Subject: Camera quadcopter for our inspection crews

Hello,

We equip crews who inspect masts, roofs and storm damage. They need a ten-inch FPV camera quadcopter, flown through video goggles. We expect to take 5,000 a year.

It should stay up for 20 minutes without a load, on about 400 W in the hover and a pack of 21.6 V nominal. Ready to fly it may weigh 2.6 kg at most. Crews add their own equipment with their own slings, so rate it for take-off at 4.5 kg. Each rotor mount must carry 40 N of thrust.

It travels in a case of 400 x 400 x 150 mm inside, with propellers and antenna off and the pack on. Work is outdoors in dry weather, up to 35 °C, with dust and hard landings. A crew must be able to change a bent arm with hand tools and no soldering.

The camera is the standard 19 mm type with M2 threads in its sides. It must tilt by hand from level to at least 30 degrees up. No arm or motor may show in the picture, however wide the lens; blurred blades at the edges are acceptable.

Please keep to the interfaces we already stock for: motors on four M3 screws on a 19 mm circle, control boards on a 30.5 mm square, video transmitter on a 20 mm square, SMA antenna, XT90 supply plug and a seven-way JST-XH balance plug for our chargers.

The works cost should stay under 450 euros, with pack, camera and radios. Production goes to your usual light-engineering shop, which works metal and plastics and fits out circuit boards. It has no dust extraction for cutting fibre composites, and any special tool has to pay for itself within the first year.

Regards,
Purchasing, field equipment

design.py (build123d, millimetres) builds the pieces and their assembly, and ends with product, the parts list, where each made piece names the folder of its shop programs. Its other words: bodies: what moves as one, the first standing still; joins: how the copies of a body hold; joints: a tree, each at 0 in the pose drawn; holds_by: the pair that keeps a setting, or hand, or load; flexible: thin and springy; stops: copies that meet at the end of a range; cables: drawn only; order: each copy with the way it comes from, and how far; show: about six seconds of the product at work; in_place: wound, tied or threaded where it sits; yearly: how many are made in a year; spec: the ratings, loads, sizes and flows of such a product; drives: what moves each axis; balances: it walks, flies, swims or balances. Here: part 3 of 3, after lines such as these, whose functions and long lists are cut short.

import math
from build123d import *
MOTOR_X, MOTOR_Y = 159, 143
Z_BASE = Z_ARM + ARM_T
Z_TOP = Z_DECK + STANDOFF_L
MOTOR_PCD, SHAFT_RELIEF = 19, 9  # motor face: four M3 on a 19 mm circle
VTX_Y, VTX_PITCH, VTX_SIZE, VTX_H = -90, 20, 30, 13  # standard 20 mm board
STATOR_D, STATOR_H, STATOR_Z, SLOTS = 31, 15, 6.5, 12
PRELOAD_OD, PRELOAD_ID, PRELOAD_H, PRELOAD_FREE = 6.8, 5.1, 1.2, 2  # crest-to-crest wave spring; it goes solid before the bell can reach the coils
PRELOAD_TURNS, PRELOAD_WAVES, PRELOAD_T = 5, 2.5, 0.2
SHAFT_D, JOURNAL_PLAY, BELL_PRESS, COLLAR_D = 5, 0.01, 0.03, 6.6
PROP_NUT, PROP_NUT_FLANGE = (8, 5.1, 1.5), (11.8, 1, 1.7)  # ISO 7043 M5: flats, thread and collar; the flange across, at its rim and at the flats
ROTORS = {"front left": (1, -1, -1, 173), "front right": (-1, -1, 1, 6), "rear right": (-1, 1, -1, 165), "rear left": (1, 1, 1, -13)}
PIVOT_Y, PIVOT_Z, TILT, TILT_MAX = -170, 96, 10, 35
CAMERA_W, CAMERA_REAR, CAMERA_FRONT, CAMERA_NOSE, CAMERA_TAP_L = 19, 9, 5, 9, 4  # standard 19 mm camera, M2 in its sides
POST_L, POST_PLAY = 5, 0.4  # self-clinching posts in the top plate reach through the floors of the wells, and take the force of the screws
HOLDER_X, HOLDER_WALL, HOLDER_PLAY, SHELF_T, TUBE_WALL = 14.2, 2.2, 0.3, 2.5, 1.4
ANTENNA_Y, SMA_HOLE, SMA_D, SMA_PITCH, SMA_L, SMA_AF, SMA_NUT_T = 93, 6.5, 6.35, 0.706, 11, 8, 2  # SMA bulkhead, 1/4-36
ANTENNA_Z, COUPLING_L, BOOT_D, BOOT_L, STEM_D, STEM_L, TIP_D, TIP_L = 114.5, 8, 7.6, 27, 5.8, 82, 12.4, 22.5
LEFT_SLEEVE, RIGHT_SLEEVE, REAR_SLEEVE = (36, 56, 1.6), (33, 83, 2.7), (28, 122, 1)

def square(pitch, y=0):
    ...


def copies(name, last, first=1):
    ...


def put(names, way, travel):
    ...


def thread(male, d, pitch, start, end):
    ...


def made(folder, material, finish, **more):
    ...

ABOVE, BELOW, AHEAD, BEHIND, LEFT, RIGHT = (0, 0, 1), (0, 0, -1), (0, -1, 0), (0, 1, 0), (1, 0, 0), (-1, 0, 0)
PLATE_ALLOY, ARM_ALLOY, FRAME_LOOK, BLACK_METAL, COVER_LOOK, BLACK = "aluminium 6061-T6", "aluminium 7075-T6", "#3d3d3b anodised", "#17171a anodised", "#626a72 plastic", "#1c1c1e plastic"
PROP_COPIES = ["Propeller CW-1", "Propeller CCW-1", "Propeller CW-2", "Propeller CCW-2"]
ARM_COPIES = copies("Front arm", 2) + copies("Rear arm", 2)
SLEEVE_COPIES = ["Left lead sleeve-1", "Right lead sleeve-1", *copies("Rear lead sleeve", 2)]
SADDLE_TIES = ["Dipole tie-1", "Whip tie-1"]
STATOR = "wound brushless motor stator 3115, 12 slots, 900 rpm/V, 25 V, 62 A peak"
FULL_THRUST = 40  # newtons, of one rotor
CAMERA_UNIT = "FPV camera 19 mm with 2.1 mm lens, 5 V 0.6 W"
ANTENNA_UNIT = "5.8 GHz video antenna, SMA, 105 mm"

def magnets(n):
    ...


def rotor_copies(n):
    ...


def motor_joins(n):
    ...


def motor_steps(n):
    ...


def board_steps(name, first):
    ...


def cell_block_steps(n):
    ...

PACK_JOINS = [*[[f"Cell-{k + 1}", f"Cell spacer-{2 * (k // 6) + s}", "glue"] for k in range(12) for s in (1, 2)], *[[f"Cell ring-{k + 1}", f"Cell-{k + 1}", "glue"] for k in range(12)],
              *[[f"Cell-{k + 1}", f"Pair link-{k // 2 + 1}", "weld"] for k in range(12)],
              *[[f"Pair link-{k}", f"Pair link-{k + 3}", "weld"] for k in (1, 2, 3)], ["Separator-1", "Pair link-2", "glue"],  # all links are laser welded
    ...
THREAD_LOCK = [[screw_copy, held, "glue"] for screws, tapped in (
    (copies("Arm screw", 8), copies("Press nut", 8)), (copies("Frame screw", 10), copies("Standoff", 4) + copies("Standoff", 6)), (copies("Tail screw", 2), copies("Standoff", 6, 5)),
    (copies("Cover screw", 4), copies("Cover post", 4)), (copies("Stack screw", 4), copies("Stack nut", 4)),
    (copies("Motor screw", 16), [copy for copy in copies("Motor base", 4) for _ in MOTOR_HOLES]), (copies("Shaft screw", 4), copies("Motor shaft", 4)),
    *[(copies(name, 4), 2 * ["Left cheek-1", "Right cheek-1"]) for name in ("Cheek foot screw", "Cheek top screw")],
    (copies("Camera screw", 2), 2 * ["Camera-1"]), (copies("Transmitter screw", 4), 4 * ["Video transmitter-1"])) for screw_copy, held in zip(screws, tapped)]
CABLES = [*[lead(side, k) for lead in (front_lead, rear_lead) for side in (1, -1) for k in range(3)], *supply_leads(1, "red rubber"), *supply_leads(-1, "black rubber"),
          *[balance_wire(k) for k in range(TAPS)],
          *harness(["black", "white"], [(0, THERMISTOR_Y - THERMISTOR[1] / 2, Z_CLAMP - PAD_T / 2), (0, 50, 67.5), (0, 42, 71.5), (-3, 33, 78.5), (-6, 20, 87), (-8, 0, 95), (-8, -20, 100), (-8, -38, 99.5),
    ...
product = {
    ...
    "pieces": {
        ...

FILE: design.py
        "Flight controller": made("flight_controller", "FR4", "black plastic"),
        "Pack pad": made("pack_pad", "rubber", "black rubber"),
        "Cell spacer": made("cell_spacer", "PC-ABS V0", BLACK),
        "Pair link": made("pair_link", "copper", "copper"),
        "Separator": made("separator", "phenolic laminate", "#6b4a2b plastic"),
        "Front bridge": made("front_bridge", "copper", "copper"),
        "Terminal link": made("terminal_link", "copper", "copper"),
        "Bridge link": made("bridge_link", "copper", "copper"),
        "Pack front": made("pack_front", "ABS V0", "#1e1a1f plastic"),
        "Pack rear": made("pack_rear", "ABS V0", "#1e1a1f plastic"),
        "Lead clamp": made("lead_clamp", "ABS V0", "#1e1a1f plastic"),
        "Stator core": {"bought": STATOR, "material": "electrical steel M270-35A", "finish": "#2f6b4a paint", "grams": 39},
        "Winding": {"bought": STATOR, "material": "copper", "finish": "copper", "grams": 20},
        "Magnet": {"bought": "arc magnet N52SH 6 x 14 x 1.3, nickel plated", "finish": "nickel", "grams": 0.84},
        "Bearing outer ring": {"bought": "BEARING 685"},
        "Bearing inner ring": {"bought": "BEARING 685"},
        "Preload spring": {"bought": f"crest-to-crest wave spring for a 685 bearing, {PRELOAD_ID} x {PRELOAD_OD}, {PRELOAD_TURNS} turns of {PRELOAD_WAVES} waves, strip {PRELOAD_T}, free height {PRELOAD_FREE}, 17 N/mm",
                           "material": "spring steel", "finish": "blackened steel", "grams": 0.1},
        "Gap pad": {"bought": "soft thermal gap pad 48 x 8 x 5, insulating, 5 W/mK", "material": "silicone", "finish": "#9aa3ad plastic", "grams": 6},
        "Camera": {"bought": CAMERA_UNIT, "finish": BLACK, "grams": 8, "threads": [thread(False, 2, 0.4, (s * CAMERA_W / 2, 0, 0), (s * (CAMERA_W / 2 - CAMERA_TAP_L), 0, 0)) for s in (1, -1)]},
        "Lens glass": {"bought": CAMERA_UNIT, "material": "glass", "finish": "#2b2038 plastic", "grams": 1},
        "Video transmitter": {"bought": "5.8 GHz video transmitter with heat sink, 9 V 4 W", "finish": "aluminium", "grams": 18, "threads": [thread(False, 2, 0.4, (x, y, 0), (x, y, 4.5)) for x, y in square(VTX_PITCH)]},
        "Receiver": {"bought": "2.4 GHz radio-control receiver in shrink sleeve, 5 V 0.5 W", "finish": "#1f3f7a plastic", "grams": 2},
        "Dipole": {"bought": "2.4 GHz T dipole antenna with lead", "finish": "#33363a plastic", "grams": 2},
        "Antenna stem": {"bought": ANTENNA_UNIT, "finish": "#6d747b plastic", "grams": 9, "threads": [thread(False, SMA_D, SMA_PITCH, (0, 0, 0), (0, 0, Z_TOP - SHELF_T + SMA_L - ANTENNA_Z))]},
        "Antenna cap": {"bought": ANTENNA_UNIT, "finish": "#f0282d plastic", "grams": 3},
        "Antenna socket": {"bought": "SMA right-angle bulkhead socket with coaxial lead", "material": "brass", "finish": "brass", "grams": 5, "threads": [thread(True, SMA_D, SMA_PITCH, (0, 0, SMA_L), (0, 0, 0))]},
        "Antenna washer": {"bought": "SMA lock washer 1/4", "material": "brass", "finish": "brass", "grams": 0.2},
        "Antenna nut": {"bought": "SMA panel nut 1/4-36", "material": "brass", "finish": "brass", "grams": 0.5, "threads": [thread(False, SMA_D, SMA_PITCH, (0, 0, 0), (0, 0, SMA_NUT_T))]},
        "Supply socket": {"bought": "XT90 panel socket, 90 A", "finish": "#f2b705 plastic", "grams": 9},
        "Pack plug": {"bought": "XT90-S anti-spark plug, 90 A", "finish": "#f2b705 plastic", "grams": 8},
        "Balance plug": {"bought": "JST-XH balance plug, 7 ways", "finish": "white plastic", "grams": 1},
        "Capacitor": {"bought": "electrolytic capacitor 1000 uF 50 V, 16 x 25", "finish": "#20284a plastic", "grams": 8},
        "Cell": {"bought": "lithium-ion cell 21700, 3.6 V 5 Ah 45 A", "material": "steel", "finish": "#8a9096 paint", "grams": 71},
        "Cell ring": {"bought": "self-adhesive fish-paper ring for 21700", "material": "card", "finish": "#3f6b52 plastic", "grams": 0.1},
        "Pack sleeve": {"bought": "PVC heat-shrink sleeve, 120 flat x 165", "material": "PVC", "finish": "#7d7462 plastic", "grams": 10},
        "Strap": {"bought": "hook-and-loop battery strap 20 x 300", "material": "fabric", "finish": "black fabric", "grams": 7},
        "Grommet": {"bought": "silicone damping grommet M3 for a 4 mm hole", "material": "silicone", "finish": "#38a8e0 plastic", "grams": 0.2},
        "Capacitor tie": {"bought": "cable tie 2.5 x 100", "material": "PA6", "finish": BLACK, "grams": 0.3, "flexible": True},
        "Lead tie": {"bought": "cable tie 2.5 x 100", "material": "PA6", "finish": BLACK, "grams": 0.3, "flexible": True},
        "Dipole tie": {"bought": "cable tie 2.5 x 60", "material": "PA6", "finish": BLACK, "grams": 0.2, "flexible": True},
        "Whip tie": {"bought": "cable tie 3.6 x 100", "material": "PA6", "finish": BLACK, "grams": 0.3, "flexible": True},
        "Bundle tie": {"bought": "cable tie 2.5 x 60", "material": "PA6", "finish": BLACK, "grams": 0.2, "flexible": True},
        **{f"{name} lead sleeve": {"bought": f"PVC heat-shrink tube 9.5 / 4.8, {length} long", "material": "PVC", "finish": "#505358 plastic", "grams": round(0.012 * length, 1)}
           for name, (_, length, _) in (("Left", LEFT_SLEEVE), ("Right", RIGHT_SLEEVE), ("Rear", REAR_SLEEVE))},
        "Press nut": {"bought": "CLINCH M3"},
        "Arm screw": {"bought": "ISO10642 M3x16", "finish": "blackened steel"},
        "Tail screw": {"bought": "ISO10642 M3x20", "finish": "blackened steel"},
        "Cheek foot screw": {"bought": "ISO10642 M2.5x8", "finish": "blackened steel"},
        "Cheek top screw": {"bought": "ISO7380 M2.5x8", "finish": "blackened steel"},
        "Frame screw": {"bought": "ISO7380 M3x8", "finish": "blackened steel"},
        "Cover post": {"bought": f"STANDOFF M3x{POST_L}"},
        "Cover washer": {"bought": "ISO7089 M3", "finish": "blackened steel"},
        "Cover screw": {"bought": "ISO7380 M3x6", "finish": "blackened steel"},
        "Stack screw": {"bought": "ISO10642 M3x35", "finish": "blackened steel"},
        "Shaft screw": {"bought": "ISO7380 M3x6"},
        "Shaft washer": {"bought": "ISO7089 M3"},
        "Motor washer": {"bought": "ISO7089 M3", "finish": "blackened steel"},  # keeps the screw's tip 1 mm from the coils
        "Motor screw": {"bought": "ISO4762 M3x16"},
        "Wave washer": {"bought": "DIN137 M2"},
        "Camera screw": {"bought": "ISO4762 M2x8"},
        "Transmitter screw": {"bought": "ISO4762 M2x6"},
        "Guard screw": {"bought": "TAPPING 2.2x6.5"},
        "Socket screw": {"bought": "TAPPING 2.2x9.5"},
        "Lead clamp screw": {"bought": "TAPPING 2.9x13"},
        "Stack nut": {"bought": "ISO4032 M3"},
        "Stack lock nut": {"bought": "ISO10511 M3"},
        "Propeller nut": {"bought": "flanged lock nut M5 with nylon ring, ISO 7043", "material": "steel", "finish": "blackened steel", "grams": 2.1, "threads": [thread(False, SHAFT_D, 0.8, (0, 0, 0), (0, 0, PROP_NUT[1]))]},
    },
    "bodies": {"frame": [], **{f"{name} rotor": rotor_copies(n) for n, name in enumerate(ROTORS, 1)}, "camera": ["Camera-1", "Lens glass-1", *copies("Camera screw", 2)]},
    "joins": [*[[copy, "Base plate-1", "press"] for copy in copies("Press nut", 8)], *[join for n in (1, 2, 3, 4) for join in motor_joins(n)], *PACK_JOINS, *THREAD_LOCK,
              *[[copy, "Top plate-1", "press"] for copy in copies("Cover post", 4)], *[[copy, "Base plate-1", "glue"] for copy in copies("Gap pad", 2)],
              *[[copy, "Clamp plate-1", "glue"] for copy in [*copies("Pack pad", 2), "Thermistor-1"]], ["Arm clip-1", "Front arm-1", "snap"],
              ["Receiver-1", "Top plate-1", "glue"],  # on double-sided tape
              ["Lens glass-1", "Camera-1", "glue"],  # the bought camera holds it in its bezel
              ["Pack plug-1", "Supply socket-1", "press"],  # its sprung contacts hold it, and a hand pulls it
              ["Capacitor tie-1", "Capacitor-1", "tie"], *[[tie, copy, "tie"] for tie in SADDLE_TIES for copy in ("Dipole-1", "Arm clip-1")], *[[f"Lead tie-{k}", f"Standoff-{k + 2}", "tie"] for k in (1, 2)],
              *[[strap, copy, "tie"] for strap in copies("Strap", 2) for copy in ("Pack sleeve-1", "Clamp plate-1")]],  # drawn tight through a buckle, which is left out
    "joints": [*[{"name": name, "type": "hinge", "on": "frame", "moves": f"{name} rotor", "at": [sx * MOTOR_X, sy * MOTOR_Y, Z_BASE + STATOR_Z + STATOR_H / 2], "axis": [0, 0, hand]} for name, (sx, sy, hand, _) in ROTORS.items()],
               {"name": "tilt", "type": "hinge", "on": "frame", "moves": "camera", "at": [0, PIVOT_Y, PIVOT_Z], "axis": [-1, 0, 0], "range": [-TILT, TILT_MAX - TILT], "holds_by": ["Tilt washer-1", "Camera-1"]}],
    "stops": [{"joint": "tilt", "at": -TILT, "between": ["Camera-1", "Nose guard-1"]}, {"joint": "tilt", "at": TILT_MAX - TILT, "between": ["Camera-1", "Cover-1"]}],
    # at the take-off limit of 4.5 kg a rotor hovers on 0.17 N m, and has 0.26 lasting; the speed is the bare motor's at 22.2 V, and the propeller holds it to 15,000 rpm
    "drives": [{"joint": name, "by": [f"Stator core-{n}", magnets(n)[0]], "rated": 0.26, "peak": 0.62, "speed": 120000, "brake": False} for n, name in enumerate(ROTORS, 1)],
    "balances": True,
    "cables": CABLES,
    "order": [
        {"put": ["Base plate-1"]}, put(copies("Press nut", 8), ABOVE, 5), put(copies("Standoff", 4), ABOVE, 5), put(copies("Frame screw", 4), BELOW, 10),
        *[put(copy, BELOW, 15) for copy in ARM_COPIES], put(copies("Tail spacer", 2) + copies("Stack spacer", 4), BELOW, 10), put("Clamp plate-1", BELOW, 10), put(copies("Arm screw", 8), BELOW, 20),
        put(copies("Standoff", 6, 5), ABOVE, 10), put(copies("Tail screw", 2), BELOW, 25), put(copies("Stack screw", 4), BELOW, 40), put(copies("Stack nut", 4), ABOVE, 30),
        *[step for n in (1, 2, 3, 4) for step in motor_steps(n)],
        put(copies("Gap pad", 2), ABOVE, 10), *board_steps("Speed controller", 1), put("Capacitor-1", ABOVE, 35), {"put": ["Capacitor tie-1"], "in_place": "tied"}, put(SLEEVE_COPIES, ABOVE, 10),
        # the leads of motors, capacitor and supply socket are soldered to the speed controller while it lies open
        {"group": "tail", "steps": [{"put": ["Tail holder-1"]}, put("Antenna socket-1", BEHIND, 15), put("Antenna washer-1", ABOVE, 10), put("Antenna nut-1", ABOVE, 10),
                                    put("Supply socket-1", BEHIND, 20), put(copies("Socket screw", 2), BEHIND, 8)]}, put("@tail", ABOVE, 35), {"put": copies("Lead tie", 2), "in_place": "tied"},
        *board_steps("Flight controller", 5), put(copies("Stack lock nut", 4), ABOVE, 15),
        put(["Left cheek-1", "Right cheek-1"], ABOVE, 45), put(copies("Cheek foot screw", 4), BELOW, 10),
        put("Nose guard-1", AHEAD, 30), put(copies("Guard screw", 2), LEFT, 8), put(copies("Guard screw", 4, 3), RIGHT, 8),
        put(["Camera-1", "Lens glass-1"], ABOVE, 30), put(copies("Tilt washer", 2), ABOVE, 25),
        *[put(f"{name}-{k}", side, 10) for k, side in ((1, LEFT), (2, RIGHT)) for name in ("Wave washer", "Camera screw")],
        {"group": "top", "steps": [{"put": ["Top plate-1"]}, put(copies("Cover post", 4), BELOW, 10), put(["Video transmitter-1", "Receiver-1"], ABOVE, 5), put(copies("Transmitter screw", 4), BELOW, 8)]}, put("@top", ABOVE, 20),
        put(copies("Cheek top screw", 4) + copies("Frame screw", 10, 5), ABOVE, 10), put("Cover-1", ABOVE, 50), put(copies("Cover washer", 4), ABOVE, 40), put(copies("Cover screw", 4), ABOVE, 40),
        put(["Antenna stem-1", "Antenna cap-1"], ABOVE, 10), put("Arm clip-1", AHEAD, 35), put("Dipole-1", ABOVE, 10), {"put": [*SADDLE_TIES, "Bundle tie-1"], "in_place": "tied"},
        put(copies("Pack pad", 2), BELOW, 5), put("Thermistor-1", BELOW, 5), *cell_block_steps(1), *cell_block_steps(2),
        {"group": "pack", "steps": [{"put": ["@cell block 1"]}, put("Separator-1", BEHIND, 10), put("@cell block 2", BEHIND, 10), put("Pack front-1", AHEAD, 5), put("Pack rear-1", BEHIND, 5),
                                    put("Pack sleeve-1", AHEAD, 155), put("Lead clamp-1", ABOVE, 10), put(copies("Lead clamp screw", 2), ABOVE, 15), put("Balance plug-1", BEHIND, 15)]}, put("@pack", BELOW, 20),
        {"put": copies("Strap", 2), "in_place": "threaded"}, put(PROP_COPIES, ABOVE, 20), put(copies("Propeller nut", 4), ABOVE, 10), put("Pack plug-1", BEHIND, 12)],
    "show": [{"move": {"tilt": -TILT}, "seconds": 0.5}, {"move": {"tilt": TILT_MAX - TILT}, "seconds": 1}, {"move": {name: 240 for name in ROTORS}, "seconds": 1},
             {"move": {name: 2880 for name in ROTORS}, "seconds": 3, "steady": True}, {"move": {"tilt": 0}, "seconds": 0.5}],
    "spec": {"grams": 2500, "volts": 21.6, "watts": 520, "run_hours": 0.33, "mates": [[copy, f"PCD {MOTOR_PCD}"] for copy in ("Front arm-1", "Rear arm-1")],
             "loads": [{"on": f"Motor base-{n}", "newtons": FULL_THRUST, "way": list(ABOVE)} for n in (1, 4)]},
}
